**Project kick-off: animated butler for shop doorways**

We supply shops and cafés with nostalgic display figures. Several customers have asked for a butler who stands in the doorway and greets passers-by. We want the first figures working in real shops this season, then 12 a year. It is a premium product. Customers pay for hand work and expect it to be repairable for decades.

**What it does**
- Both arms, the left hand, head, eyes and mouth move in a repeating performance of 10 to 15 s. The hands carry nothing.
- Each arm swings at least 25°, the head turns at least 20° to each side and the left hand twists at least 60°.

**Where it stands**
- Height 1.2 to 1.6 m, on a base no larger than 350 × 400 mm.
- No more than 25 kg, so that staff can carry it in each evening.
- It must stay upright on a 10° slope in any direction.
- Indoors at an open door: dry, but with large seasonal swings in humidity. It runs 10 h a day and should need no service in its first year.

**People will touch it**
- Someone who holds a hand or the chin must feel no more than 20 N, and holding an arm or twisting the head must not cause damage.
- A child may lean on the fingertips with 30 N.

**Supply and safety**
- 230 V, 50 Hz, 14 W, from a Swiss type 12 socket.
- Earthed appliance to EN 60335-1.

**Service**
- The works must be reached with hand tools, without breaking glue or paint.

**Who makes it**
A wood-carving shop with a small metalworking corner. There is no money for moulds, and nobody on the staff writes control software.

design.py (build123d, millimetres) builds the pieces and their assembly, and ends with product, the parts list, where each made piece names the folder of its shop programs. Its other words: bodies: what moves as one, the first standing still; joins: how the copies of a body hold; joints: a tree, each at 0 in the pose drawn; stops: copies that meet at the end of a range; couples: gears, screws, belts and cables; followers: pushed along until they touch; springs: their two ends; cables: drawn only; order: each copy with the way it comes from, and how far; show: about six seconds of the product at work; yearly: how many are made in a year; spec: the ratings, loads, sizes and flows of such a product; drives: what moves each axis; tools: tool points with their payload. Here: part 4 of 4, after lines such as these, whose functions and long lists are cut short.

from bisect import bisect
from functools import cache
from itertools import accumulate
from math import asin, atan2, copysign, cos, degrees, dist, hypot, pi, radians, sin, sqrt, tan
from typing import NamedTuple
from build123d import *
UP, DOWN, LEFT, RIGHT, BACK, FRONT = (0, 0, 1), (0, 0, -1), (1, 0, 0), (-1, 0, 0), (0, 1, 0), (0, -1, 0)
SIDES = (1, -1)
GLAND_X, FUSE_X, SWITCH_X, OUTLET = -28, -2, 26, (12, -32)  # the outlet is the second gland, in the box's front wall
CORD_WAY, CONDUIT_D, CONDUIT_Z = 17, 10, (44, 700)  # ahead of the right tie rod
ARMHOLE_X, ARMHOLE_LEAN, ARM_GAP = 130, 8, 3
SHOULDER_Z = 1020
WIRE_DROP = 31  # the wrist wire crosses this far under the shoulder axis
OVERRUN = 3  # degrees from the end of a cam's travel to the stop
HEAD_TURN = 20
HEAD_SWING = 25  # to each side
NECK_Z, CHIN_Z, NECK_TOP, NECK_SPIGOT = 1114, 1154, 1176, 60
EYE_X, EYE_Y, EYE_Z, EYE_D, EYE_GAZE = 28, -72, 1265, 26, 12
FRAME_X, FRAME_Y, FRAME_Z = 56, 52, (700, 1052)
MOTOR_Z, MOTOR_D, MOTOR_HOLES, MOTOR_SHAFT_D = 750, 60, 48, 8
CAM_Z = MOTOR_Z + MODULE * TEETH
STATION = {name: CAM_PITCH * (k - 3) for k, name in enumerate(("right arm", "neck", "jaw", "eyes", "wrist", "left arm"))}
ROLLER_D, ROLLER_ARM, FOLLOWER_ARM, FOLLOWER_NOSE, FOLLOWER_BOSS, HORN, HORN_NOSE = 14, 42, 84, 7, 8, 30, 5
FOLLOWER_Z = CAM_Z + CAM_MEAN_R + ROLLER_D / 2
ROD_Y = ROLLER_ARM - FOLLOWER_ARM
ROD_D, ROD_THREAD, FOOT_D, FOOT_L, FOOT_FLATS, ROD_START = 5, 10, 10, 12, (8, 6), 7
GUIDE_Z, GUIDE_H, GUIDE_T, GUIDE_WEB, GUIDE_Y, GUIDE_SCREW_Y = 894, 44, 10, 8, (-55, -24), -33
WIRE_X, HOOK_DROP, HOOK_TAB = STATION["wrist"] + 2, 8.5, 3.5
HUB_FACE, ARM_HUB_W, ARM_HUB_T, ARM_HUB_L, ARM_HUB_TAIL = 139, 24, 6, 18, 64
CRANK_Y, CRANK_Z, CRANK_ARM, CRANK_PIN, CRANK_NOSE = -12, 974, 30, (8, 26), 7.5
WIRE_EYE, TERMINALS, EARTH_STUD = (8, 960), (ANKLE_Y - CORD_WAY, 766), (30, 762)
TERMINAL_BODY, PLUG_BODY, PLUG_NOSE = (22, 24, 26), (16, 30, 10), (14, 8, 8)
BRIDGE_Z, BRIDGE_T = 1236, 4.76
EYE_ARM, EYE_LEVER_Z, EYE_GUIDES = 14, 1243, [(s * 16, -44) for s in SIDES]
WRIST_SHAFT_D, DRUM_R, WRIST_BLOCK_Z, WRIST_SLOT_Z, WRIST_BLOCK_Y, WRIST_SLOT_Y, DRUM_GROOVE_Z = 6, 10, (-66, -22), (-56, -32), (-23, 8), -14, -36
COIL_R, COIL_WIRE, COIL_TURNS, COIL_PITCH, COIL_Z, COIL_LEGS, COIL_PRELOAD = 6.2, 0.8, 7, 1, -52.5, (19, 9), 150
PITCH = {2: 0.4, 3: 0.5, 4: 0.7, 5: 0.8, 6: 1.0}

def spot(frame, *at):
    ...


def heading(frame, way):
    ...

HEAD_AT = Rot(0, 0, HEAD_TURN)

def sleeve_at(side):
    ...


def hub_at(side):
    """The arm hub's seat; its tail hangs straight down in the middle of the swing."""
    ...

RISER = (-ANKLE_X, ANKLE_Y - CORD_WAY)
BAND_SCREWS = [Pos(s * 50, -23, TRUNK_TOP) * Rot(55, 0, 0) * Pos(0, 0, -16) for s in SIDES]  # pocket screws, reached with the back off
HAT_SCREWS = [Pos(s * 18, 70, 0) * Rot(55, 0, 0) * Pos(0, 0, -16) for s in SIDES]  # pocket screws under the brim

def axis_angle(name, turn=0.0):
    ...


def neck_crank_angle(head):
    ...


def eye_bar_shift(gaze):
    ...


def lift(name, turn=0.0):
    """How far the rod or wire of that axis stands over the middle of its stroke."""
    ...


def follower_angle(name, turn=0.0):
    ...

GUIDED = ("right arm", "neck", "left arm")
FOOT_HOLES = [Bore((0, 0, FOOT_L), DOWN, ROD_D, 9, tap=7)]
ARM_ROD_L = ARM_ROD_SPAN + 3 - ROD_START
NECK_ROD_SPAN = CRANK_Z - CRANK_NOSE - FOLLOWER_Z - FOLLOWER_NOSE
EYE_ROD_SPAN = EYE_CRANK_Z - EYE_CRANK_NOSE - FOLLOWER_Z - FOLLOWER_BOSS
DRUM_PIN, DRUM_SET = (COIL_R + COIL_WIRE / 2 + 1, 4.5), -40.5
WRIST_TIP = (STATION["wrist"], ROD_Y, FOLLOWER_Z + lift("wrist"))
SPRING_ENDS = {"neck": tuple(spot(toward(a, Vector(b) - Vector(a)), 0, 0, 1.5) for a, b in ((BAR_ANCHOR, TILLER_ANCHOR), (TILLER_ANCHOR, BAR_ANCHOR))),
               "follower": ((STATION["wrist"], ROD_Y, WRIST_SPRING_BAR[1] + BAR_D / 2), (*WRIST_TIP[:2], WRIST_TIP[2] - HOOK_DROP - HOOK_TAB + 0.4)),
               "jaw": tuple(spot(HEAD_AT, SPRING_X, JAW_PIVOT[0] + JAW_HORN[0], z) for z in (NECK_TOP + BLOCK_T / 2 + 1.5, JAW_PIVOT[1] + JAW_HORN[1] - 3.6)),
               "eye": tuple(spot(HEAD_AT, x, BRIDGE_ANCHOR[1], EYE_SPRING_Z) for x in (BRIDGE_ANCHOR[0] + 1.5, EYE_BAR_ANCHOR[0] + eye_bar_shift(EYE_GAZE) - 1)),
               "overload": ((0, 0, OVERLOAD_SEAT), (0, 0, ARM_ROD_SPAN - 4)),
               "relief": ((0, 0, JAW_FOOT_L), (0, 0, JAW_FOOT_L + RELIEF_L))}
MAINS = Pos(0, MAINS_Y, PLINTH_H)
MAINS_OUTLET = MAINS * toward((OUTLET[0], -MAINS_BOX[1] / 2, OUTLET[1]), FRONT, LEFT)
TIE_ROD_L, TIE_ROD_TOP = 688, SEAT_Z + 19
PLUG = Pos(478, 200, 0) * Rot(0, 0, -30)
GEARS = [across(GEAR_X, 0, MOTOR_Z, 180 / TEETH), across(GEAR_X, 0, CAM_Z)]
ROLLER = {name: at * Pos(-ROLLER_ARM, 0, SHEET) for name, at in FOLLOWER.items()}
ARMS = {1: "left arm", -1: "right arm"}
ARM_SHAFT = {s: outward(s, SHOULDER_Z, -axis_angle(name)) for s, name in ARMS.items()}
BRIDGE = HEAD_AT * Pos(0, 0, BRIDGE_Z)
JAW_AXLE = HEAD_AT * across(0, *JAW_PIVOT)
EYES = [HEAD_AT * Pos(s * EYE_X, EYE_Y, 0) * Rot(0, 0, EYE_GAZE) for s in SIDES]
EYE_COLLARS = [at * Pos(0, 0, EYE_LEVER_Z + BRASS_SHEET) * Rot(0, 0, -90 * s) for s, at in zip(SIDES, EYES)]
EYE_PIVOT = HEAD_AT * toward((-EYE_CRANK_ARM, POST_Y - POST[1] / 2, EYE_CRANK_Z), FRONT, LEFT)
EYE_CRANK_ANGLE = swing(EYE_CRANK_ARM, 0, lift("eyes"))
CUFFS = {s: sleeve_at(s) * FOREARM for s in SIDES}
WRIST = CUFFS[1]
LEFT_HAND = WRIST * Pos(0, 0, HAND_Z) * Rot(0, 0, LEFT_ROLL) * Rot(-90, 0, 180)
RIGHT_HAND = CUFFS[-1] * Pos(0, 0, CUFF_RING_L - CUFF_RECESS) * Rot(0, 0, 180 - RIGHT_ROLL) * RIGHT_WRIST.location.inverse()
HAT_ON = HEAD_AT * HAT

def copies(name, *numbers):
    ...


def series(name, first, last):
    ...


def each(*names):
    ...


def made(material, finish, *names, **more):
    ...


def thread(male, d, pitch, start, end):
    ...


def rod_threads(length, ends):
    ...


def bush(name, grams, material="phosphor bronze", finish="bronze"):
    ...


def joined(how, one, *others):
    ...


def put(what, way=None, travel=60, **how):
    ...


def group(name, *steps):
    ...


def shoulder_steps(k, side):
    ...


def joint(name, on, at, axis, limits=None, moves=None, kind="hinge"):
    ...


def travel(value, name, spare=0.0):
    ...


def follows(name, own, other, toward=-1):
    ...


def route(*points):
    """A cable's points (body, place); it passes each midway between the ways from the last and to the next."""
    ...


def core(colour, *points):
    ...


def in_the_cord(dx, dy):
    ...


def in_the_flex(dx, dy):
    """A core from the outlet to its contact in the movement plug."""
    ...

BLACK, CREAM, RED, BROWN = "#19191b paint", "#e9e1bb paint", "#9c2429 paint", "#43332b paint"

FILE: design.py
STEEL, BAR_STEEL, ALUMINIUM, BRASS, SHEET_BRASS = "mild steel S235", "free-cutting steel 11SMnPb30", "aluminium 6061-T6", "brass C360", "brass C260"
GEAR_MOTOR = "synchronous gear motor 60KTYZ, 230 V 50 Hz 14 W, 5 rpm, 3 N m, one-way, with capacitor and thermal cut-out"
GLASS_EYE = "glass figure eye 26 mm with brown iris"
HEAD_LEFT, HEAD_BACK, HEAD_FRONT, HAT_UP = heading(HEAD_AT, LEFT), heading(HEAD_AT, BACK), heading(HEAD_AT, FRONT), heading(HAT_ON, UP)
NUMBER = {name: k + 1 for k, name in enumerate(STATION)}
NECK_RANGE = [s * (HEAD_SWING + OVERRUN) - HEAD_TURN for s in (-1, 1)]
LEVER = dict(zip(STATION, ["Follower-1", "Follower-2", "Jaw follower-1", "Follower-3", "Follower-4", "Follower-5"]))
SHEATH = [*(("frame", (WIRE_X, ROD_Y, GUIDE_Z + z)) for z in (GUIDE_T + 5, GUIDE_H - GUIDE_T, GUIDE_H + 2)), ("frame", (20, -24, 957)), ("frame", (32, 3, WIRE_EYE[1])),
          ("frame", (FRAME_X - 6, *WIRE_EYE)), ("frame", (FRAME_X + 6, *WIRE_EYE)), ("frame", (78, 3, 976)), ("frame", (98, 0, SHOULDER_Z - WIRE_DROP)),
          *(("left arm", spot(hub_at(1), 0, -WIRE_DROP - drop, z)) for drop, z in ((0, -ARM_HUB_T - 4), (0, 4), (1.5, 11))),
          *(("left arm", spot(sleeve_at(1), *at)) for at in ((8, -52, 10), (3, -100, 6), (0, -145, 0), (-24, -186, 0))),
          *(("left arm", spot(WRIST, *at)) for at in ((-4, -16, -84), (-DRUM_R, -34, -64), (-DRUM_R, -35, -46), (-DRUM_R, WRIST_BLOCK_Y[0] - 1, DRUM_GROOVE_Z), (-DRUM_R, WRIST_BLOCK_Y[0] + 4.5, DRUM_GROOVE_Z)))]
CORD = [spot(PLUG, 0, 0, 8.5), (439, 135, 5), (359, 13, 3.3), (285, -108, 3.3), (178, -200, 3.3), (55, -228, 3.3), (-80, -230, 3.3), (-192, -190, 3.3), (-201, -80, 5), (-191, 5, 32),
        (-177, 78, 75), (-120, 116, 80), (-80, 138, 88), (-48, 118, 112), *(spot(MAINS, GLAND_X, 0, z) for z in (27, 22, -8))]
FLEX = [*(spot(MAINS_OUTLET, 0, 0, z) for z in (-9, 0, 24)), (10, 24, 24), (0, 0, 14), (RISER[0] + 22, RISER[1], 13),
        *((*RISER, z) for z in (35, *CONDUIT_Z, TERMINALS[1] - TERMINAL_BODY[1] / 2 - PLUG_BODY[1] + 10))]
MOTOR_LEAD = [(TERMINAL_BODY[2] - FRAME_X, *TERMINALS), (-17, TERMINALS[0] + 2, TERMINALS[1] - 4), (FRAME_X - 60, 0, MOTOR_Z + 8)]

product = {
    "name": "Standing butler automaton",
    "yearly": 12,
    "pieces": {
        **made("pine", BLACK, "Plinth side", "Plinth end", "Shoe", "Legs front", "Legs back", "Trunk back", "Hatch", "Tie band", "Bow tie", "Head back", "Left hair", "Right hair", "Hat brim", "Hat crown"),
        **made("pine", CREAM, "Left sleeve outer", "Left sleeve inner", "Right sleeve outer", "Right sleeve inner"),
        **made("pine", RED, "Trunk front"),
        **made("pine", BROWN, "Neck", "Head front", "Jaw"),
        **made("maple", BROWN, "Left hand", "Right hand"),
        **made("maple", CREAM, "Ankle", "Shirt front", "Wing collar", "Left cuff", "Right cuff", "Pivot cap"),
        **made("maple", BLACK, "Waistcoat button"),
        **made("plywood", BLACK, "Plinth top", "Plinth floor"),
        **made("PA12", "#efe9d2 plastic", "Upper teeth", "Lower teeth"),
        **made("fabric", "#c03a36 fabric", "Hat ribbon"),
        **made("ABS V0", "black plastic", "Mains panel", "Mains lid"),
        **made(STEEL, "zinc steel", "Foot plate", "Hip plate", "Left plate", "Right plate", "Follower", "Jaw follower", "Shoulder lever", "Neck crank"),
        **made(STEEL, "blackened steel", "Neck tube"),
        **made(BAR_STEEL, "blackened steel", "Cross bar", "Spring bar", "Gear", "Camshaft", "Shoulder shaft", "Wrist shaft"),
        **made(BAR_STEEL, "blackened steel", "Arm rod", threads=rod_threads(ARM_ROD_L, 1)),
        **made(STEEL, "blackened steel", "Neck rod", threads=rod_threads(NECK_ROD_SPAN - 2 * ROD_START, 2)),
        **made(STEEL, "blackened steel", "Eye rod", threads=rod_threads(EYE_ROD_SPAN - 2 * ROD_START, 2)),
        **made(BAR_STEEL, "steel", "Eye stem"),
        **made(ALUMINIUM, "aluminium", "Guide bar", "Neck bar", "Shoulder housing", "Arm hub", "Neck housing", "Tiller", "Head block"),
        **made(BRASS, "brass", "Hub", "Lever hub", "Plunger", "Jaw collar", "Pillar", "Jaw sleeve", "Crank post", "Wrist drum"),
        **made(BRASS, "brass", "Rod foot", threads=[thread(False, ROD_D, PITCH[ROD_D], (0, 0, FOOT_L), (0, 0, FOOT_L - FOOT_HOLES[0].tap))]),
        **made(SHEET_BRASS, "brass", "Jaw tube", "Jaw lever", "Eye bridge", "Eye bar", "Eye crank", "Eye lever"),
        **made("acetal (POM)", "white plastic", *(f"{name.capitalize()} cam" for name in STATION), "Wrist block", "Jaw foot"),
        **made("PA6", "#e4dcc0 plastic", "Roller"),
        **made("spring steel", "steel", "Neck spring", "Follower spring", "Jaw spring", "Eye spring", "Overload spring", "Relief spring", "Wrist spring"),
        "Motor": {"bought": GEAR_MOTOR, "finish": "zinc steel", "material": "steel", "grams": 480},
        "Motor shaft": {"bought": GEAR_MOTOR, "finish": "steel", "material": "steel", "grams": 15},
        "Eyeball": {"bought": GLASS_EYE, "finish": "white plastic", "material": "glass", "grams": 20},
        "Iris": {"bought": GLASS_EYE, "finish": "#7a431c plastic", "inside": "black plastic", "material": "glass", "grams": 0.3},
        "Mains plug": {"bought": "mains plug SN 441011 type 12, 250 V 10 A, moulded on cord H05VV-F 3G0.75", "finish": "black plastic", "grams": 35},
        "Cable gland": {"bought": "GLAND M12", "finish": "black plastic"},
        "Fuse holder": {"bought": "sealed panel fuse holder 5 x 20, IP67, 250 V, with fuse T 0.5 A", "finish": "black plastic", "grams": 9, "threads": [thread(True, 12, 1.5, (0, 0, 0), (0, 0, -12))]},
        "Panel nut": {"bought": "polyamide lock nut M12 x 1.5", "finish": "black plastic", "grams": 1, "threads": [thread(False, 12, 1.5, (0, 0, 0), (0, 0, 5))]},
        "Mains switch": {"bought": "round snap-in rocker switch with sealing boot, IP65, two-pole, 250 V 6 A", "finish": "black plastic", "grams": 8},
        "Terminal block": {"bought": "covered terminal block with keyed socket, three-pole, 250 V 6 A", "finish": "white plastic", "grams": 18},
        "Movement plug": {"bought": "keyed latching plug with cord grip, three-pole, earth first, 250 V 6 A", "finish": "white plastic", "grams": 7},
        "Plug contact": {"bought": "crimp contact sleeve for a 1.6 pin, 0.75 mm2", "finish": "brass", "material": "brass", "grams": 0.3},
        "Conduit": {"bought": f"rigid PVC conduit 10 x 1, {CONDUIT_Z[1] - CONDUIT_Z[0]} long", "finish": "grey plastic", "material": "PVC", "grams": 26},
        "Earth terminal": {"bought": "ring terminal M4 for 0.75 mm2", "finish": "brass", "material": "brass", "grams": 0.5},
        "Grommet": {"bought": "rubber grommet 7 x 11", "finish": "black rubber", "material": "rubber", "grams": 1},
        "Wire adjuster": {"bought": "Bowden cable adjuster M6", "finish": "brass", "material": "brass", "grams": 5, "threads": [thread(True, 6, 1, (0, 0, 0), (0, 0, -8))]},
        "Sheath nipple": {**bush("nylon lead-through bush M6 x 10", 0.3, "PA6", "white plastic"), "threads": [thread(True, 6, 1, (0, 0, 0), (0, 0, -10))]},
        "Wire clamp": {"bought": "cross-drilled wire anchor bolt M4 x 8", "finish": "zinc steel", "material": "steel", "grams": 1.8, "threads": [thread(True, 4, 0.7, (0, 0, 0), (0, 0, -8))]},
        "Cam spacer": bush("nylon spacer 10.2 x 20 x 8", 2, "PA6", "white plastic"),
        "Disc spring stack": {"bought": "five disc springs DIN 2093 23 x 10.2 x 1.25, in series", "finish": "blackened steel", "material": "steel", "grams": 16},
        "Camshaft bush": bush("flanged sintered bronze bush 10 x 13 x 6", 3),  # the stock bush is 10 long and is bought faced to 6
        "Shoulder bush": bush("flanged sintered bronze bush 10 x 14 x 15", 9),
        "Neck bush": bush("flanged sintered bronze bush 16 x 20 x 16", 14),
        "Tube bush": bush("flanged polymer bush 8 x 12 x 10", 1, "acetal (POM)", "grey plastic"),
        "Rod bush": bush("flanged polymer bush 5 x 7 x 8", 0.3, "acetal (POM)", "grey plastic"),
        "Thrust collar": {"bought": "set collar DIN 705 A 16", "finish": "zinc steel", "material": "steel", "grams": 38, "threads": [thread(False, 6, 1, (0, 14, 6), (0, 8, 6))]},
        "Crank collar": {"bought": "set collar DIN 705 A 8", "finish": "zinc steel", "material": "steel", "grams": 9, "threads": [thread(False, 4, 0.7, (0, 8, 4), (0, 4, 4))]},
        "Eye collar": {"bought": "brass set collar 3 x 8 x 5", "finish": "brass", "material": "brass", "grams": 1.7, "threads": [thread(False, 3, 0.5, (0, 4, 2.5), (0, 1.5, 2.5))]},
        "Dowel": {"bought": "beech dowel 8 x 30", "finish": "beech", "material": "beech", "grams": 1},
        "Small dowel": {"bought": "beech dowel 6 x 24", "finish": "beech", "material": "beech", "grams": 0.5},
        "Wrist dowel": {"bought": "beech dowel 12 x 40", "finish": "beech", "material": "beech", "grams": 3},
        "Neck stop": {"bought": "beech dowel 12 x 65", "finish": "beech", "material": "beech", "grams": 5},
        "Wood insert": {"bought": "screw-in insert for wood DIN 7965 M4 x 10", "finish": "brass", "material": "brass", "grams": 2,
                        "threads": [thread(True, 8, -2.5, (0, 0, 0), (0, 0, -10)), thread(False, 4, 0.7, (0, 0, 0), (0, 0, -10))]},
        "Spring washer seat": {"bought": "large washer DIN 9021 5.3", "finish": "zinc steel", "material": "steel", "grams": 1.5},
        "Toothed washer": {"bought": "toothed lock washer DIN 6798 A 4.3", "finish": "zinc steel", "material": "steel", "grams": 0.14},
        "Roller screw": {"bought": "shoulder screw DIN 923 M4, shoulder 5.5 x 6", "finish": "steel", "material": "steel", "grams": 2.5, "threads": [thread(True, 4, 0.7, (0, 0, 0), (0, 0, -6))]},
        "Shoulder screw": {"bought": "shoulder screw DIN 923 M3, shoulder 4 x 2", "finish": "steel", "material": "steel", "grams": 1, "threads": [thread(True, 3, 0.5, (0, 0, 0), (0, 0, -4.5))]},
        "Spring anchor": {"bought": "grooved spring anchor pin DIN 1469 3 x 16", "finish": "steel", "material": "steel", "grams": 0.8},
        "Small anchor": {"bought": "grooved spring anchor pin DIN 1469 2 x 10", "finish": "steel", "material": "steel", "grams": 0.2},
        "Neck shim": {"bought": "shim ring DIN 988 17 x 24 x 2", "finish": "steel", "material": "steel", "grams": 3.5},
        "Tiller clip": {"bought": "circlip DIN 471 16 x 1", "finish": "blackened steel", "material": "spring steel", "grams": 0.7},
        "Neck detent": {"bought": "spring plunger with ball GN 615 M6 x 14, 19 to 28 N", "finish": "blackened steel", "material": "steel", "grams": 2,
                        "threads": [thread(True, 6, 1, (0, 0, -0.8), (0, 0, 13.2))]},
        # their ridges stand 0.15 to 0.35 over size and are not drawn
        **{name: {"bought": f"grooved pin {size}", "finish": "steel", "material": "steel", "grams": grams} for name, size, grams in (
            ("Arm stop", "ISO 8745 10 x 40", 25), ("Wrist stop", "ISO 8740 4 x 20", 2),
            ("Hand pin", "ISO 8740 2 x 18", 0.4), ("Crank pin", "ISO 8745 4 x 16", 1.6), ("Tiller pin", "ISO 8745 4 x 28", 2.8))},
        **{name: {"bought": size} for name, size in {
            "Tie rod": f"ROD M10x{TIE_ROD_L}", "Washer M10": "ISO7089 M10", "Nut M10": "ISO7040 M10", "Thin nut M10": "ISO4035 M10", "Lock nut": "ISO4035 M5", "Roller nut": "ISO4032 M4",
            "Clinch nut M4": "CLINCH M4", "Clinch nut M3": "CLINCH M3", "Block screw": "ISO7380 M3x8", "Plunger clip": "DIN6799 3.2", "Tube clip": "DIN6799 7",
            "Rod clip": "DIN6799 4", "Shaft clip": "DIN6799 8", "Stem clip": "DIN6799 2.3", "Hatch screw": "ISO4762 M4x25",
            "Frame screw": "ISO7380 M4x10", "Guide screw": "ISO7380 M3x8", "Housing screw": "ISO7380 M4x8", "Motor screw": "ISO4762 M4x8", "Earth screw": "ISO7380 M4x8",
            "Screw M3x6": "ISO7380 M3x6", "Post screw": "ISO7380 M3x10", "Cam screw": "ISO10642 M3x10", "Pillar screw": "ISO10642 M4x16", "Bridge screw": "ISO10642 M4x12",
            "Set screw M3": "ISO4026 M3x4", "Set screw M4": "ISO4026 M4x6", "Set screw M5": "ISO4026 M5x6", "Set screw M6": "ISO4026 M6x6",
            "Pin 2x10": "ISO2338 2x10", "Jaw axle": "ISO2338 4x60", "Sleeve screw": "WOOD 3.5x30",
            "Wood screw 3x20": "WOOD 3x20", "Panel screw": "WOOD 3x16", "Wrist screw": "WOOD 3x40", "Head screw": "WOOD 3.5x30", "Neck screw": "WOOD 4x30",
            "Chest screw": "ISO4762 M4x40", "Jaw screw": "TAPPING 2.9x16", "Lid screw": "TAPPING 2.9x13", "Band screw": "WOOD 3.5x30", "Hub screw": "ISO10642 M4x16",
            "Frame dowel": "ISO2338 3x10", "Clamp nut": "ISO4032 M4"}.items()},
    },
    "bodies": {
        "frame": each("Plinth top"),
        "motor": ["Motor shaft-1", "Gear-1", "Set screw M4-9"],
        "camshaft": ["Camshaft-1", "Cam spacer-1", "Gear-2", "Set screw M4-10", *each(*(f"{name.capitalize()} cam" for name in STATION)), *series("Hub", 1, 6), *series("Set screw M4", 1, 6),
                     *series("Cam screw", 1, 12), *copies("Shaft clip", 1, 2)],
        **{f"{name} follower": [LEVER[name], f"Lever hub-{k}", f"Roller screw-{k}", f"Roller nut-{k}", *(each("Wire clamp", "Clamp nut") if name == "wrist" else ())] for name, k in NUMBER.items()},
        **{f"{name} roller": [f"Roller-{k}"] for name, k in NUMBER.items()},
        # a plunger rides with its rod up to 36 N, where the arm asks 25 N; over that it slides down the rod, by up to 27
        **{f"{name} rod": [f"{piece}-{k}" for piece in ("Arm rod", "Rod foot", "Lock nut", "Plunger", "Plunger clip", "Overload spring", "Spring washer seat", "Rod clip")]
           for k, name in enumerate(ARMS.values(), 1)},
        "neck rod": ["Neck rod-1", *copies("Rod foot", 3, 5), *copies("Lock nut", 3, 5)],
        "neck crank": ["Neck crank-1", "Lever hub-8", "Crank pin-1"],
        "left arm": [*each("Shoulder shaft", "Shoulder lever", "Arm hub", "Left sleeve outer", "Left sleeve inner", "Left cuff", "Arm stop", "Wrist block", "Wrist spring", "Set screw M5"), "Hub-7", "Set screw M4-7",
                     "Shaft clip-3", "Sheath nipple-2", *copies("Screw M3x6", 1, 2), *series("Hub screw", 1, 4), *copies("Small dowel", 1, 2), *copies("Wrist screw", 1, 2), *series("Sleeve screw", 1, 3)],
        "right arm": [*(f"{piece}-2" for piece in ("Shoulder shaft", "Shoulder lever", "Arm hub", "Arm stop", "Set screw M5")), "Hub-8", "Set screw M4-8", "Shaft clip-4",
                      *each("Right sleeve outer", "Right sleeve inner", "Right cuff", "Right hand", "Wrist dowel", "Pivot cap"), *copies("Screw M3x6", 3, 4), *series("Hub screw", 5, 8), *copies("Small dowel", 3, 4), *series("Sleeve screw", 4, 6)],
        "left hand": [*each("Wrist shaft", "Wrist drum", "Left hand", "Hand pin", "Wrist stop"), "Set screw M3-2", "Pin 2x10-5"],
        # The head is screwed to a flat of the tube and asks 0.08 N m. The tiller rides with the tube up to 0.25 N m; if the head is held or twisted,
        # its ball leaves the seat, and finds it again when the cam next carries the head to a stop
        "head": [*each("Neck tube", "Neck shim", "Neck stop", "Thrust collar", "Set screw M6", "Tiller", "Tiller pin", "Head block", "Neck", "Head front", "Head back", "Upper teeth", "Left hair", "Right hair", "Hat brim",
                       "Hat crown", "Hat ribbon", "Neck detent", "Tiller clip", "Jaw axle", "Eye bridge", "Crank post", "Post screw", "Jaw spring", "Eye spring"),
                 *(f"{piece}-{k}" for piece in ("Tube bush", "Pillar", "Pillar screw", "Bridge screw", "Neck screw") for k in (1, 2)),
                 "Set screw M5-3", "Pin 2x10-6", *copies("Wood screw 3x20", 5, 6), *series("Spring anchor", 1, 3), *series("Shoulder screw", 1, 3), *series("Head screw", 1, 4), *copies("Small dowel", 5, 6)],
        "jaw tube": [*each("Jaw tube", "Jaw foot", "Relief spring", "Jaw collar", "Set screw M3"), *copies("Tube clip", 1, 2)],
        "jaw": [*each("Jaw", "Lower teeth", "Jaw lever", "Jaw sleeve"), *copies("Jaw screw", 1, 2)],
        "eye rod": ["Eye rod-1", *copies("Rod foot", 4, 6), *copies("Lock nut", 4, 6)],
        "eye crank": ["Eye crank-1", "Pin 2x10-4"],
        "eye bar": ["Eye bar-1", "Small anchor-1", *series("Pin 2x10", 1, 3)],
        **{name: [f"{piece}-{k}" for piece in ("Eye stem", "Eye lever", "Eye collar", "Eyeball", "Iris", "Stem clip")] + [f"Set screw M3-{k + 2}"] for k, name in enumerate(("left eye", "right eye"), 1)},
    },
    # set screws and machine screws in the moving works go in with threadlocker, which is not listed as a join
    "joins": [
        *joined("glue", "Plinth top-1", *copies("Plinth end", 1, 2), *copies("Plinth side", 1, 2), *copies("Shoe", 1, 2), *copies("Dowel", 5, 6, 7, 12, 13, 14)),
        *(pair for k in (1, 2) for pair in joined("glue", f"Plinth side-{k}", *copies("Plinth end", 1, 2), *series("Dowel", 7 * k - 6, 7 * k))),
        *(pair for k in (1, 2) for pair in joined("glue", f"Plinth end-{k}", *copies("Dowel", 2 * k - 1, 2 * k, 2 * k + 6, 2 * k + 7))),
        *(pair for k in (1, 2) for pair in joined("glue", f"Ankle-{k}", f"Shoe-{k}", "Legs front-1", "Legs back-1")),
        *joined("glue", "Legs front-1", "Legs back-1", *series("Dowel", 15, 18), *copies("Dowel", 21, 22)), *joined("glue", "Legs back-1", *series("Dowel", 15, 18)),
        *joined("glue", "Trunk front-1", "Shirt front-1", *series("Waistcoat button", 1, 3), *copies("Dowel", 19, 20)),
        ["Wing collar-1", "Tie band-1", "glue"], ["Bow tie-1", "Shirt front-1", "glue"],
        *joined("glue", "Left sleeve inner-1", "Left cuff-1", *copies("Small dowel", 1, 2)),
        *joined("glue", "Right sleeve inner-1", "Right cuff-1", *copies("Small dowel", 3, 4)), ["Right sleeve outer-1", "Pivot cap-1", "glue"],
        *joined("glue", "Wrist dowel-1", "Right cuff-1", "Right hand-1"),
        *joined("glue", "Head front-1", *each("Upper teeth", "Left hair", "Right hair")), ["Neck stop-1", "Neck-1", "glue"],
        *joined("glue", "Hat brim-1", "Hat crown-1", *copies("Small dowel", 5, 6)), ["Hat ribbon-1", "Hat crown-1", "glue"], ["Lower teeth-1", "Jaw-1", "glue"],
        *([f"Eyeball-{k}", f"Eye stem-{k}", "glue"] for k in (1, 2)),
        ["Mains switch-1", "Mains panel-1", "snap"], ["Movement plug-1", "Terminal block-1", "snap"], ["Tiller clip-1", "Neck tube-1", "snap"], ["Conduit-1", "Ankle-2", "glue"],
        ["Camshaft bush-1", "Left plate-1", "press"], ["Camshaft bush-2", "Right plate-1", "press"], *joined("press", "Movement plug-1", *series("Plug contact", 1, 3)),
        *([f"Shoulder bush-{k}", f"Shoulder housing-{(k + 1) // 2}", "press"] for k in range(1, 5)),
        *joined("press", "Guide bar-1", *series("Rod bush", 1, 6), *copies("Frame dowel", 1, 2, 5, 6)), *joined("press", "Neck bar-1", *copies("Frame dowel", 3, 4, 7, 8)),
        *joined("press", "Neck housing-1", *copies("Neck bush", 1, 2)), *joined("press", "Neck tube-1", *copies("Tube bush", 1, 2)),
        *([f"Lever hub-{k}", LEVER[name], "press"] for name, k in NUMBER.items()),
        *joined("press", "Neck crank-1", "Lever hub-8", "Crank pin-1"), *joined("press", "Tiller-1", "Tiller pin-1", "Spring anchor-1"),
        ["Spring anchor-2", "Head block-1", "press"], ["Spring anchor-3", "Eye bridge-1", "press"],
        *joined("press", "Jaw axle-1", *copies("Pillar", 1, 2)),  # a light m6 in H7 fit; the walls of the head keep the axle in
        ["Spring anchor-4", "Spring bar-1", "press"], ["Wrist stop-1", "Left hand-1", "press"], *joined("press", "Hand pin-1", "Wrist shaft-1", "Left hand-1"),
        *([f"Arm stop-{k}", f"Arm hub-{k}", "press"] for k in (1, 2)),
        *joined("press", "Hip plate-1", *series("Clinch nut M4", 1, 4)), *joined("press", "Left plate-1", *series("Clinch nut M4", 5, 8)),
        *joined("press", "Right plate-1", "Clinch nut M4-9", *copies("Clinch nut M3", 1, 2)),
        # soft solder
        ["Jaw sleeve-1", "Jaw lever-1", "solder"], *joined("solder", "Eye bar-1", "Small anchor-1", *series("Pin 2x10", 1, 3)), ["Pin 2x10-4", "Eye crank-1", "solder"], ["Pin 2x10-5", "Wrist drum-1", "solder"],
        *([f"Eye lever-{k}", f"Eye collar-{k}", "solder"] for k in (1, 2)), ["Pin 2x10-6", "Crank post-1", "solder"],
    ],
    # The push rods and the jaw tube are also free to turn, which changes nothing. The wrist has the range that its cam gives;
    # its pin meets the ends of the cuff's slot some degrees further on
    "joints": [
        joint("motor", "frame", (FRAME_X, 0, MOTOR_Z), RIGHT),
        joint("camshaft", "frame", (0, 0, CAM_Z), LEFT),
        *(joint(f"{name} follower", "frame", (x, ROLLER_ARM, FOLLOWER_Z), RIGHT, travel(follower_angle, name, 0.3)) for name, x in STATION.items()),
        *(joint(f"{name} roller", f"{name} follower", spot(at, 0, 0, 3), RIGHT) for name, at in ROLLER.items()),
        *(joint(f"{name} rod", "frame", (STATION[name], ROD_Y, GUIDE_Z), UP, travel(lift, name, 0.3), kind="slide") for name in GUIDED),
        *(joint(name.replace("arm", "shoulder"), "frame", (s * ARMHOLE_X, 0, SHOULDER_Z), RIGHT, travel(axis_angle, name, OVERRUN), name) for s, name in ARMS.items()),
        joint("left wrist", "left arm", spot(WRIST, 0, 0, 0), heading(WRIST, UP), travel(axis_angle, "wrist", 0.5), "left hand"),
        joint("neck crank", "frame", (STATION["neck"], CRANK_Y, CRANK_Z), RIGHT, [neck_crank_angle(a) - neck_crank_angle(HEAD_TURN) for a in (25.5, -25.5)]),
        joint("neck", "frame", (0, 0, NECK_Z), UP, NECK_RANGE, "head"),
        joint("jaw tube", "head", (0, 0, NECK_Z), UP, travel(lift, "jaw", 0.1), kind="slide"),
        joint("jaw", "head", spot(JAW_AXLE, 0, 0, 0), HEAD_LEFT, travel(axis_angle, "jaw")),
        joint("eye rod", "jaw tube", (0, 0, NECK_Z), UP, travel(lambda name, turn=0: lift(name, turn) - lift("jaw", turn), "eyes", 0.3), kind="slide"),
        joint("eye crank", "head", spot(EYE_PIVOT, 0, 0, 0.8), HEAD_FRONT, [a - EYE_CRANK_ANGLE for a in (-19, 19)]),
        joint("eye bar", "head", spot(BRIDGE, 0, EYE_GUIDES[0][1], BRIDGE_T + 0.8), HEAD_LEFT, [eye_bar_shift(a) - eye_bar_shift(EYE_GAZE) for a in (21, -21)], kind="slide"),
        *(joint(name, "head", spot(at, 0, 0, EYE_Z), UP, travel(axis_angle, "eyes", 0.5)) for name, at in zip(("left eye", "right eye"), EYES)),
    ],
    "stops": [*({"joint": name.replace("arm", "shoulder"), "at": at, "between": [f"Arm stop-{k}", half]}
                for k, name in enumerate(ARMS.values(), 1) for at, half in zip(travel(axis_angle, name, OVERRUN), each("Trunk back", "Trunk front"))),
              *({"joint": "neck", "at": at, "between": ["Neck stop-1", "Trunk front-1"]} for at in NECK_RANGE)],
    "drives": [{"joint": "motor", "by": ["Motor-1", "Motor shaft-1"], "rated": 3, "peak": 3, "speed": 30}],
    "couples": [{"follows": "camshaft", "drive": "motor", "ratio": 1, "between": ["Gear-2", "Gear-1"]},
                {"follows": "left wrist", "drive": "wrist follower", "ratio": -FOLLOWER_ARM / DRUM_R, "cable": True},
                # an eye turns by the arc tangent of the bar's shift, which is within 0.4 degrees of this ratio
                *({"follows": name, "drive": "eye bar", "ratio": round(20 / eye_bar_shift(20), 2), "between": [f"Eye lever-{k}", f"Pin 2x10-{k}"]} for k, name in enumerate(("left eye", "right eye"), 1))],
    "followers": [
        *(follows(f"{name} follower", f"Roller-{k}", f"{name.capitalize()} cam-1") for name, k in NUMBER.items()),
        *(follows(f"{name} rod", f"Rod foot-{k}", LEVER[name]) for k, name in enumerate(("left arm", "right arm", "neck"), 1)),
        follows("left shoulder", "Shoulder lever-1", "Plunger-1"), follows("right shoulder", "Shoulder lever-2", "Plunger-2"),
        follows("neck crank", "Neck crank-1", "Rod foot-5"), follows("neck", "Tiller pin-1", "Crank pin-1", 1),
        follows("jaw tube", "Jaw foot-1", LEVER["jaw"]), follows("jaw", "Jaw lever-1", "Jaw collar-1"),
        follows("eye rod", "Rod foot-4", LEVER["eyes"]), follows("eye crank", "Eye crank-1", "Rod foot-6"), follows("eye bar", "Pin 2x10-3", "Pin 2x10-4"),
    ],
    "springs": [*({"copy": f"{name.capitalize()} spring-1", "from": [fixed, SPRING_ENDS[name][0]], "to": [moving, SPRING_ENDS[name][1]]}
                  for name, fixed, moving in (("neck", "frame", "head"), ("follower", "frame", "wrist follower"), ("jaw", "head", "jaw"), ("eye", "head", "eye bar"))),
                {"copy": "Wrist spring-1", "from": ["left arm", spot(WRIST, COIL_R, -COIL_LEGS[0], COIL_Z)],
                 "to": ["left hand", spot(WRIST, COIL_R, DRUM_PIN[1], COIL_Z + COIL_TURNS * COIL_PITCH)]}],
    # One rail: 230 V 50 Hz from the plug, 0.07 A, fused T 0.5 A. Live runs plug, fuse, switch, movement plug, terminal block, motor; neutral runs the same
    # way without the fuse; earth runs uncut to the movement plug, and from the terminal block to its own screw in the frame, which carries the motor.
    # The cord keeps its sheath everywhere but inside the mains box. The two-pole switch is the stop circuit.
    # The motor needs no driver, and there is no brake, encoder, sensor or board. The last two cables are the wrist's 7 x 19 wire and its PTFE-lined sheath;
    # the wire is threaded from the wrist and pinched by the follower's anchor bolt. Its nipple, half a turn round the drum, is not drawn
    "cables": [
        {"d": 6.5, "finish": "black rubber", "through": route(*(("frame", at) for at in CORD))},
        core("brown", *in_the_cord(1.3, 0), spot(MAINS, GLAND_X + 5, 0, -30), spot(MAINS, FUSE_X - 7, 0, -35), spot(MAINS, FUSE_X, 0, -25)),
        core("brown", spot(MAINS, FUSE_X + 5, 0, -18), spot(MAINS, FUSE_X + 14, 2, -18), spot(MAINS, SWITCH_X - 4.9, 3.5, -16)),
        core("blue", *in_the_cord(-0.7, 1.1), spot(MAINS, GLAND_X + 3, 5, -36), spot(MAINS, SWITCH_X - 4, 5, -38), spot(MAINS, SWITCH_X + 4.5, 3.5, -18)),
        {"d": 6.5, "finish": "black rubber", "through": route(*(("frame", at) for at in FLEX))},
        core("brown", spot(MAINS, SWITCH_X - 4.5, -3.5, -18), spot(MAINS_OUTLET, 3, 3, -17), *in_the_flex(-0.7, 1.1)),
        core("blue", spot(MAINS, SWITCH_X + 4.5, -3.5, -18), spot(MAINS_OUTLET, 8, 1, -17), *in_the_flex(1.3, 0)),
        core("#9bb52c", *in_the_cord(-0.7, -1.1), spot(MAINS, GLAND_X + 4, -4, -38), spot(MAINS_OUTLET, -6, -5, -16), *in_the_flex(-0.7, -1.1)),
        core("#9bb52c", (8 - FRAME_X, TERMINALS[0] + 7, TERMINALS[1] - TERMINAL_BODY[1] / 2), (5 - FRAME_X, 16, 738), (1.6 - FRAME_X, EARTH_STUD[0], EARTH_STUD[1] - 13)),
        {"d": 5, "finish": "black rubber", "through": route(*(("frame", at) for at in MOTOR_LEAD))},
        *(core(colour, *((x, y + dy, z) for x, y, z in MOTOR_LEAD)) for colour, dy in (("brown", 1.1), ("blue", -1.1))),
        {"d": 1, "finish": "stainless steel", "through": route(("wrist follower", (WIRE_X, ROD_Y, WRIST_TIP[2] + 4)), *SHEATH, ("left hand", spot(WRIST, -DRUM_R, 0, DRUM_GROOVE_Z)))},
        {"d": 3.5, "finish": "grey plastic", "through": route(*SHEATH)},
    ],
    "order": [
        put("Plinth top-1"), put("Plinth end-1", BACK), put("Plinth end-2", FRONT), put(series("Dowel", 1, 7), LEFT), put(series("Dowel", 8, 14), RIGHT), put("Plinth side-1", LEFT), put("Plinth side-2", RIGHT),
        group("mains", put("Mains panel-1"), put(each("Cable gland", "Fuse holder", "Mains switch"), UP), put(copies("Panel nut", 1, 2), DOWN)),
        put("@mains", UP), put(series("Panel screw", 1, 4), UP), put("Cable gland-2", FRONT, 30), put("Panel nut-3", path=[(0, 5.2, 0), (0, 0, -60)]), put("Mains plug-1", UP),
        put("Mains lid-1", DOWN), put(copies("Lid screw", 1, 2), DOWN), put(copies("Shoe", 1, 2), UP), put(copies("Ankle", 1, 2), UP, 90),
        group("legs", put("Legs front-1"), put(copies("Wood insert", 1, 2), BACK), put(series("Dowel", 15, 18), BACK), put("Legs back-1", BACK), put(copies("Dowel", 21, 22), UP)),
        put("@legs", UP, 70), put("Conduit-1", DOWN, 720),
        *(group(f"{name} cam", put(f"Hub-{k}"), put(f"{name.capitalize()} cam-1", RIGHT), put(copies("Cam screw", 2 * k - 1, 2 * k), RIGHT)) for name, k in NUMBER.items()),
        group("cams", put("Camshaft-1"), put("Shaft clip-2", BACK), put("Cam spacer-1", LEFT, 150),
              *(step for name, k in NUMBER.items() for step in (put(f"@{name} cam", LEFT, 140), put(f"Set screw M4-{k}", UP))), put("Shaft clip-1", FRONT)),
        *(group(f"{name} follower", put(LEVER[name]), put([f"Lever hub-{k}", f"Roller-{k}"], LEFT), put(f"Roller screw-{k}", LEFT), put(f"Roller nut-{k}", RIGHT),
                *((put("Wire clamp-1", LEFT), put("Clamp nut-1", RIGHT)) if name == "wrist" else ())) for name, k in NUMBER.items()),
        *(group(f"arm rod {k}", put(f"Arm rod-{k}"), put(f"Rod clip-{k}", RIGHT), put(f"Spring washer seat-{k}", UP, 80), put(f"Overload spring-{k}", UP, 80), put(f"Plunger-{k}", UP),
                put(f"Plunger clip-{k}", RIGHT)) for k in (1, 2)),
        group("guides", put("Guide bar-1"), put(copies("Frame dowel", 1, 2), LEFT), put(copies("Frame dowel", 5, 6), RIGHT), put(series("Rod bush", 1, 3), DOWN), put(series("Rod bush", 4, 6), UP),
              put("Wire adjuster-1", path=[(0, 0, 9), (0, -40, 0)]), put("Sheath nipple-1", UP), *(put(rod, UP, 120) for rod in ("Neck rod-1", "@arm rod 1", "@arm rod 2")),
              put(series("Lock nut", 1, 3), DOWN), put(series("Rod foot", 1, 3), DOWN), put("Lock nut-5", UP, 100), put("Rod foot-5", UP, 100)),
        *(group(f"shoulder bearing {k}", put(f"Shoulder housing-{k}"), put(f"Shoulder bush-{2 * k - 1}", (-s, 0, 0)), put(f"Shoulder bush-{2 * k}", (s, 0, 0))) for k, s in enumerate(SIDES, 1)),
        *(group(f"shoulder lever {k}", put(f"Hub-{6 + k}"), put(f"Shoulder lever-{k}", RIGHT), put(copies("Screw M3x6", 2 * k - 1, 2 * k), RIGHT)) for k in (1, 2)),
        group("neck crank", put("Neck crank-1"), put("Lever hub-8", LEFT), put("Crank pin-1", RIGHT)),
        group("tiller", put("Tiller-1"), put("Tiller pin-1", UP), put("Spring anchor-1", DOWN)),
        group("neck bar", put("Neck bar-1"), put(copies("Frame dowel", 3, 4), LEFT), put(copies("Frame dowel", 7, 8), RIGHT)),
        group("neck tube", put("Neck tube-1"), put("Tube bush-1", DOWN), put("Tube bush-2", UP), put("@tiller", DOWN), put("Tiller clip-1", DOWN), put("Neck detent-1", HEAD_BACK)),
        group("jaw tube", put("Jaw tube-1"), put("Tube clip-2", BACK), put("Relief spring-1", DOWN, 80), put("Jaw foot-1", DOWN), put("Tube clip-1", BACK)),
        group("eye rod", put("Eye rod-1"), put("Lock nut-4", DOWN), put("Rod foot-4", DOWN)),

        group("column", put("Neck housing-1"), put("Neck bush-1", DOWN), put("Neck bush-2", UP), put("@neck bar", DOWN), put(series("Frame screw", 17, 19), UP),
              put("@neck tube", DOWN, 200), put("Thrust collar-1", UP, 100), put("Set screw M6-1", BACK), put("@jaw tube", DOWN, 230), put("@eye rod", DOWN, 400)),
        group("hips", put("Hip plate-1"), put(copies("Clinch nut M4", 1, 2), RIGHT, 20), put(copies("Clinch nut M4", 3, 4), LEFT, 20),
              put(copies("Tie rod", 1, 2), DOWN), put(copies("Washer M10", 1, 2), UP), put(copies("Nut M10", 1, 2), UP), put(copies("Thin nut M10", 1, 2), DOWN, 700)),
        group("anchor bar", put("Spring bar-1"), put("Spring anchor-4", UP)),
        group("left plate", put("Left plate-1"), put(series("Clinch nut M4", 5, 8), LEFT), put("Camshaft bush-1", RIGHT), put("Grommet-1", LEFT), put("@shoulder bearing 1", LEFT), put(series("Housing screw", 1, 3), RIGHT),
              put(each("Motor", "Motor shaft"), RIGHT), put(series("Motor screw", 1, 4), RIGHT, 80), *shoulder_steps(1, 1)),
        group("movement", put("Right plate-1"), put(["Clinch nut M4-9", *copies("Clinch nut M3", 1, 2)], RIGHT), put("Camshaft bush-2", LEFT), put("@shoulder bearing 2", RIGHT), put(series("Housing screw", 4, 6), LEFT),
              put(each("Terminal block", "Earth terminal"), LEFT), put("Toothed washer-1", LEFT), put([*copies("Block screw", 1, 2), "Earth screw-1"], LEFT),
              put("@anchor bar", LEFT), put([*copies("Cross bar", 1, 2), "Spring bar-2"], LEFT), put(series("Frame screw", 13, 16), RIGHT), put("@cams", LEFT),
              *(put(f"@{name} follower", LEFT, 140, turn={"at": (0, ROLLER_ARM, FOLLOWER_Z), "axis": RIGHT, "angle": 35}) for name in STATION), put("Lever hub-7", LEFT),
              put("Crank collar-2", LEFT, 120), put("@neck crank", LEFT, 120), put("Crank collar-1", LEFT, 120), put(copies("Set screw M4", 11, 12), BACK),
              put("@guides", path=[(4, 0, 0), (0, -60, 0)]), put(copies("Guide screw", 3, 4), RIGHT), *shoulder_steps(2, -1),
              put("@column", path=[(4, 0, 0), (0, 0, 10), (130, 0, 0)]), put(copies("Frame screw", 11, 12), RIGHT),
              put("@left plate", LEFT, 100), put([*series("Frame screw", 3, 8), *copies("Guide screw", 1, 2)], LEFT),
              put("Gear-1", LEFT), put("Set screw M4-9", heading(GEARS[0], BACK), 30), put("Gear-2", LEFT), put("Set screw M4-10", UP),
              put("Neck spring-1", path=[(9, 8, 0), (0, 90, 0)]), put("Follower spring-1", FRONT),
              put("@hips", DOWN), put(copies("Frame screw", 1, 2), LEFT), put(copies("Frame screw", 9, 10), RIGHT)),
        group("plug", put("Movement plug-1"), put(series("Plug contact", 1, 3), UP)), put("@movement", UP, 800), put("@plug", path=[(0, 0, -9), (0, 90, 0)]),
        put("Foot plate-1", DOWN), put(copies("Disc spring stack", 1, 2), DOWN), put(copies("Nut M10", 3, 4), DOWN), put("Plinth floor-1", DOWN), put(series("Wood screw 3x20", 1, 4), DOWN),
        group("drum", put("Wrist drum-1"), put("Pin 2x10-5", heading(WRIST, DOWN)), put("Wrist spring-1", heading(WRIST, DOWN))),
        group("wrist", put("Wrist block-1"), put("@drum", heading(WRIST, BACK)), put("Wrist shaft-1", heading(WRIST, UP)), put("Set screw M3-2", heading(WRIST, BACK))),
        group("left hand", put("Left hand-1"), put("Wrist stop-1", heading(WRIST, DOWN))),
        *(group(f"arm hub {k}", put(f"Arm hub-{k}"), put(f"Arm stop-{k}", (-s, 0, 0))) for k, s in enumerate(SIDES, 1)),
        group("left arm", put("Left sleeve inner-1"), put("@arm hub 1", RIGHT), put("Sheath nipple-2", RIGHT), put(series("Hub screw", 1, 4), LEFT), put("@wrist", heading(WRIST, LEFT)),
              put([*copies("Wrist screw", 1, 2), *copies("Small dowel", 1, 2)], heading(WRIST, LEFT)), put("Left cuff-1", heading(WRIST, UP)), put("@left hand", heading(WRIST, UP)),
              put("Hand pin-1", heading(LEFT_HAND, DOWN)), put("Left sleeve outer-1", heading(WRIST, LEFT)), put(series("Sleeve screw", 1, 3), heading(WRIST, LEFT))),
        group("right arm", put("Right sleeve inner-1"), put("@arm hub 2", LEFT), put(series("Hub screw", 5, 8), RIGHT), put(copies("Small dowel", 3, 4), heading(CUFFS[-1], RIGHT)),
              *(put(piece, heading(CUFFS[-1], UP)) for piece in ("Right cuff-1", "Wrist dowel-1", "Right hand-1")),
              put("Right sleeve outer-1", heading(CUFFS[-1], RIGHT)), put(series("Sleeve screw", 4, 6), heading(CUFFS[-1], RIGHT)), put("Pivot cap-1", RIGHT)),
        *(step for k, (s, name) in enumerate(ARMS.items(), 1) for step in (put(f"@{name}", (s, 0, 0)), put(f"Set screw M5-{k}", heading(ARM_SHAFT[s], BACK), 20))),
        group("chest", put("Trunk front-1"), put([*series("Wood insert", 3, 12), *copies("Dowel", 19, 20)], BACK), put(["Shirt front-1", *series("Waistcoat button", 1, 3)], FRONT)),
        put("@chest", path=[(0, -75, 0), (0, 0, 450)]), put(series("Chest screw", 1, 4), BACK, 120),
        put("Tie band-1", UP, 170), put(copies("Band screw", 1, 2), heading(BAND_SCREWS[0], DOWN), 50), put("Wing collar-1", UP, 170), put("Bow tie-1", FRONT),
        group("neck", put("Head block-1"), put(copies("Pillar", 1, 2), UP), put(copies("Pillar screw", 1, 2), DOWN), put("Spring anchor-2", HEAD_BACK), put("Neck-1", DOWN),
              put(copies("Neck screw", 1, 2), UP, 90), put("Neck stop-1", DOWN)),
        put("Neck shim-1", UP, 160), put("@neck", UP, 160), put("Set screw M5-3", HEAD_BACK), put("Jaw collar-1", UP, 80), put("Set screw M3-1", HEAD_BACK),
        group("jaw", put("Jaw lever-1"), put("Jaw sleeve-1", HEAD_LEFT), put("Jaw-1", HEAD_FRONT), put(copies("Jaw screw", 1, 2), HEAD_BACK), put("Lower teeth-1", UP)),
        put("@jaw", UP, 110), put("Jaw axle-1", HEAD_LEFT, 80), put("Jaw spring-1", HEAD_BACK), put("Lock nut-6", UP), put("Rod foot-6", UP),
        group("eye bar", put("Eye bar-1"), put([*series("Pin 2x10", 1, 3), "Small anchor-1"], UP)), group("eye crank", put("Eye crank-1"), put("Pin 2x10-4", HEAD_FRONT)),
        *(group(f"eye lever {k}", put(f"Eye lever-{k}"), put(f"Eye collar-{k}", UP)) for k in (1, 2)),
        *(group(f"eye {k}", put(f"Eye stem-{k}"), put(f"@eye lever {k}", UP), put(f"Set screw M3-{k + 2}", heading(at, BACK)), put([f"Eyeball-{k}", f"Iris-{k}"], UP)) for k, at in enumerate(EYE_COLLARS, 1)),
        group("crank post", put("Crank post-1"), put("Pin 2x10-6", DOWN)),
        group("eye works", put("Eye bridge-1"), put("@crank post", UP), put("Spring anchor-3", UP), put("Post screw-1", DOWN), put("@eye crank", HEAD_FRONT), put("Shoulder screw-3", HEAD_FRONT)),
        put("@eye works", UP), put(copies("Bridge screw", 1, 2), UP), put("@eye bar", HEAD_FRONT, 90), put(copies("Shoulder screw", 1, 2), UP),
        *(step for k, at in enumerate(EYES, 1) for step in (put(f"@eye {k}", UP), put(f"Stem clip-{k}", heading(at, RIGHT), 20))), put("Eye spring-1", UP),
        group("face", put("Head front-1"), put("Upper teeth-1", DOWN)),
        put("@face", path=[heading(HEAD_AT, move) for move in ((0, -21, 0), (0, 0, 12), (0, -110, 0))]), put(copies("Wood screw 3x20", 5, 6), HEAD_BACK),
        put("Head back-1", path=[heading(HEAD_AT, move) for move in ((0, 1.5, 0), (0, 0, 16), (0, 80, 0))]), put(copies("Head screw", 1, 2), HEAD_BACK), put("Left hair-1", HEAD_LEFT), put("Right hair-1", heading(HEAD_AT, RIGHT)),
        group("hat", put("Hat brim-1"), put(copies("Small dowel", 5, 6), heading(HAT_ON, DOWN)), put("Hat crown-1", HAT_UP), put("Hat ribbon-1", HAT_UP, 110)),
        put("@hat", HAT_UP), put(copies("Head screw", 3, 4), heading(HAT_ON * HAT_SCREWS[0], DOWN)),
        put(each("Trunk back", "Hatch"), BACK, 100), put(series("Hatch screw", 1, 8), BACK, 90),
    ],
    "show": [{"move": {"motor": 360}, "seconds": 12, "steady": True}],
    "tools": [{"on": f"{name} hand-1", "at": spot(at, 0, 55, 10), "payload_kg": 0} for name, at in (("Left", LEFT_HAND), ("Right", RIGHT_HAND))],
    "spec": {"grams": 21400, "size": [None, None, 1410], "volts": 230, "watts": 14},
}
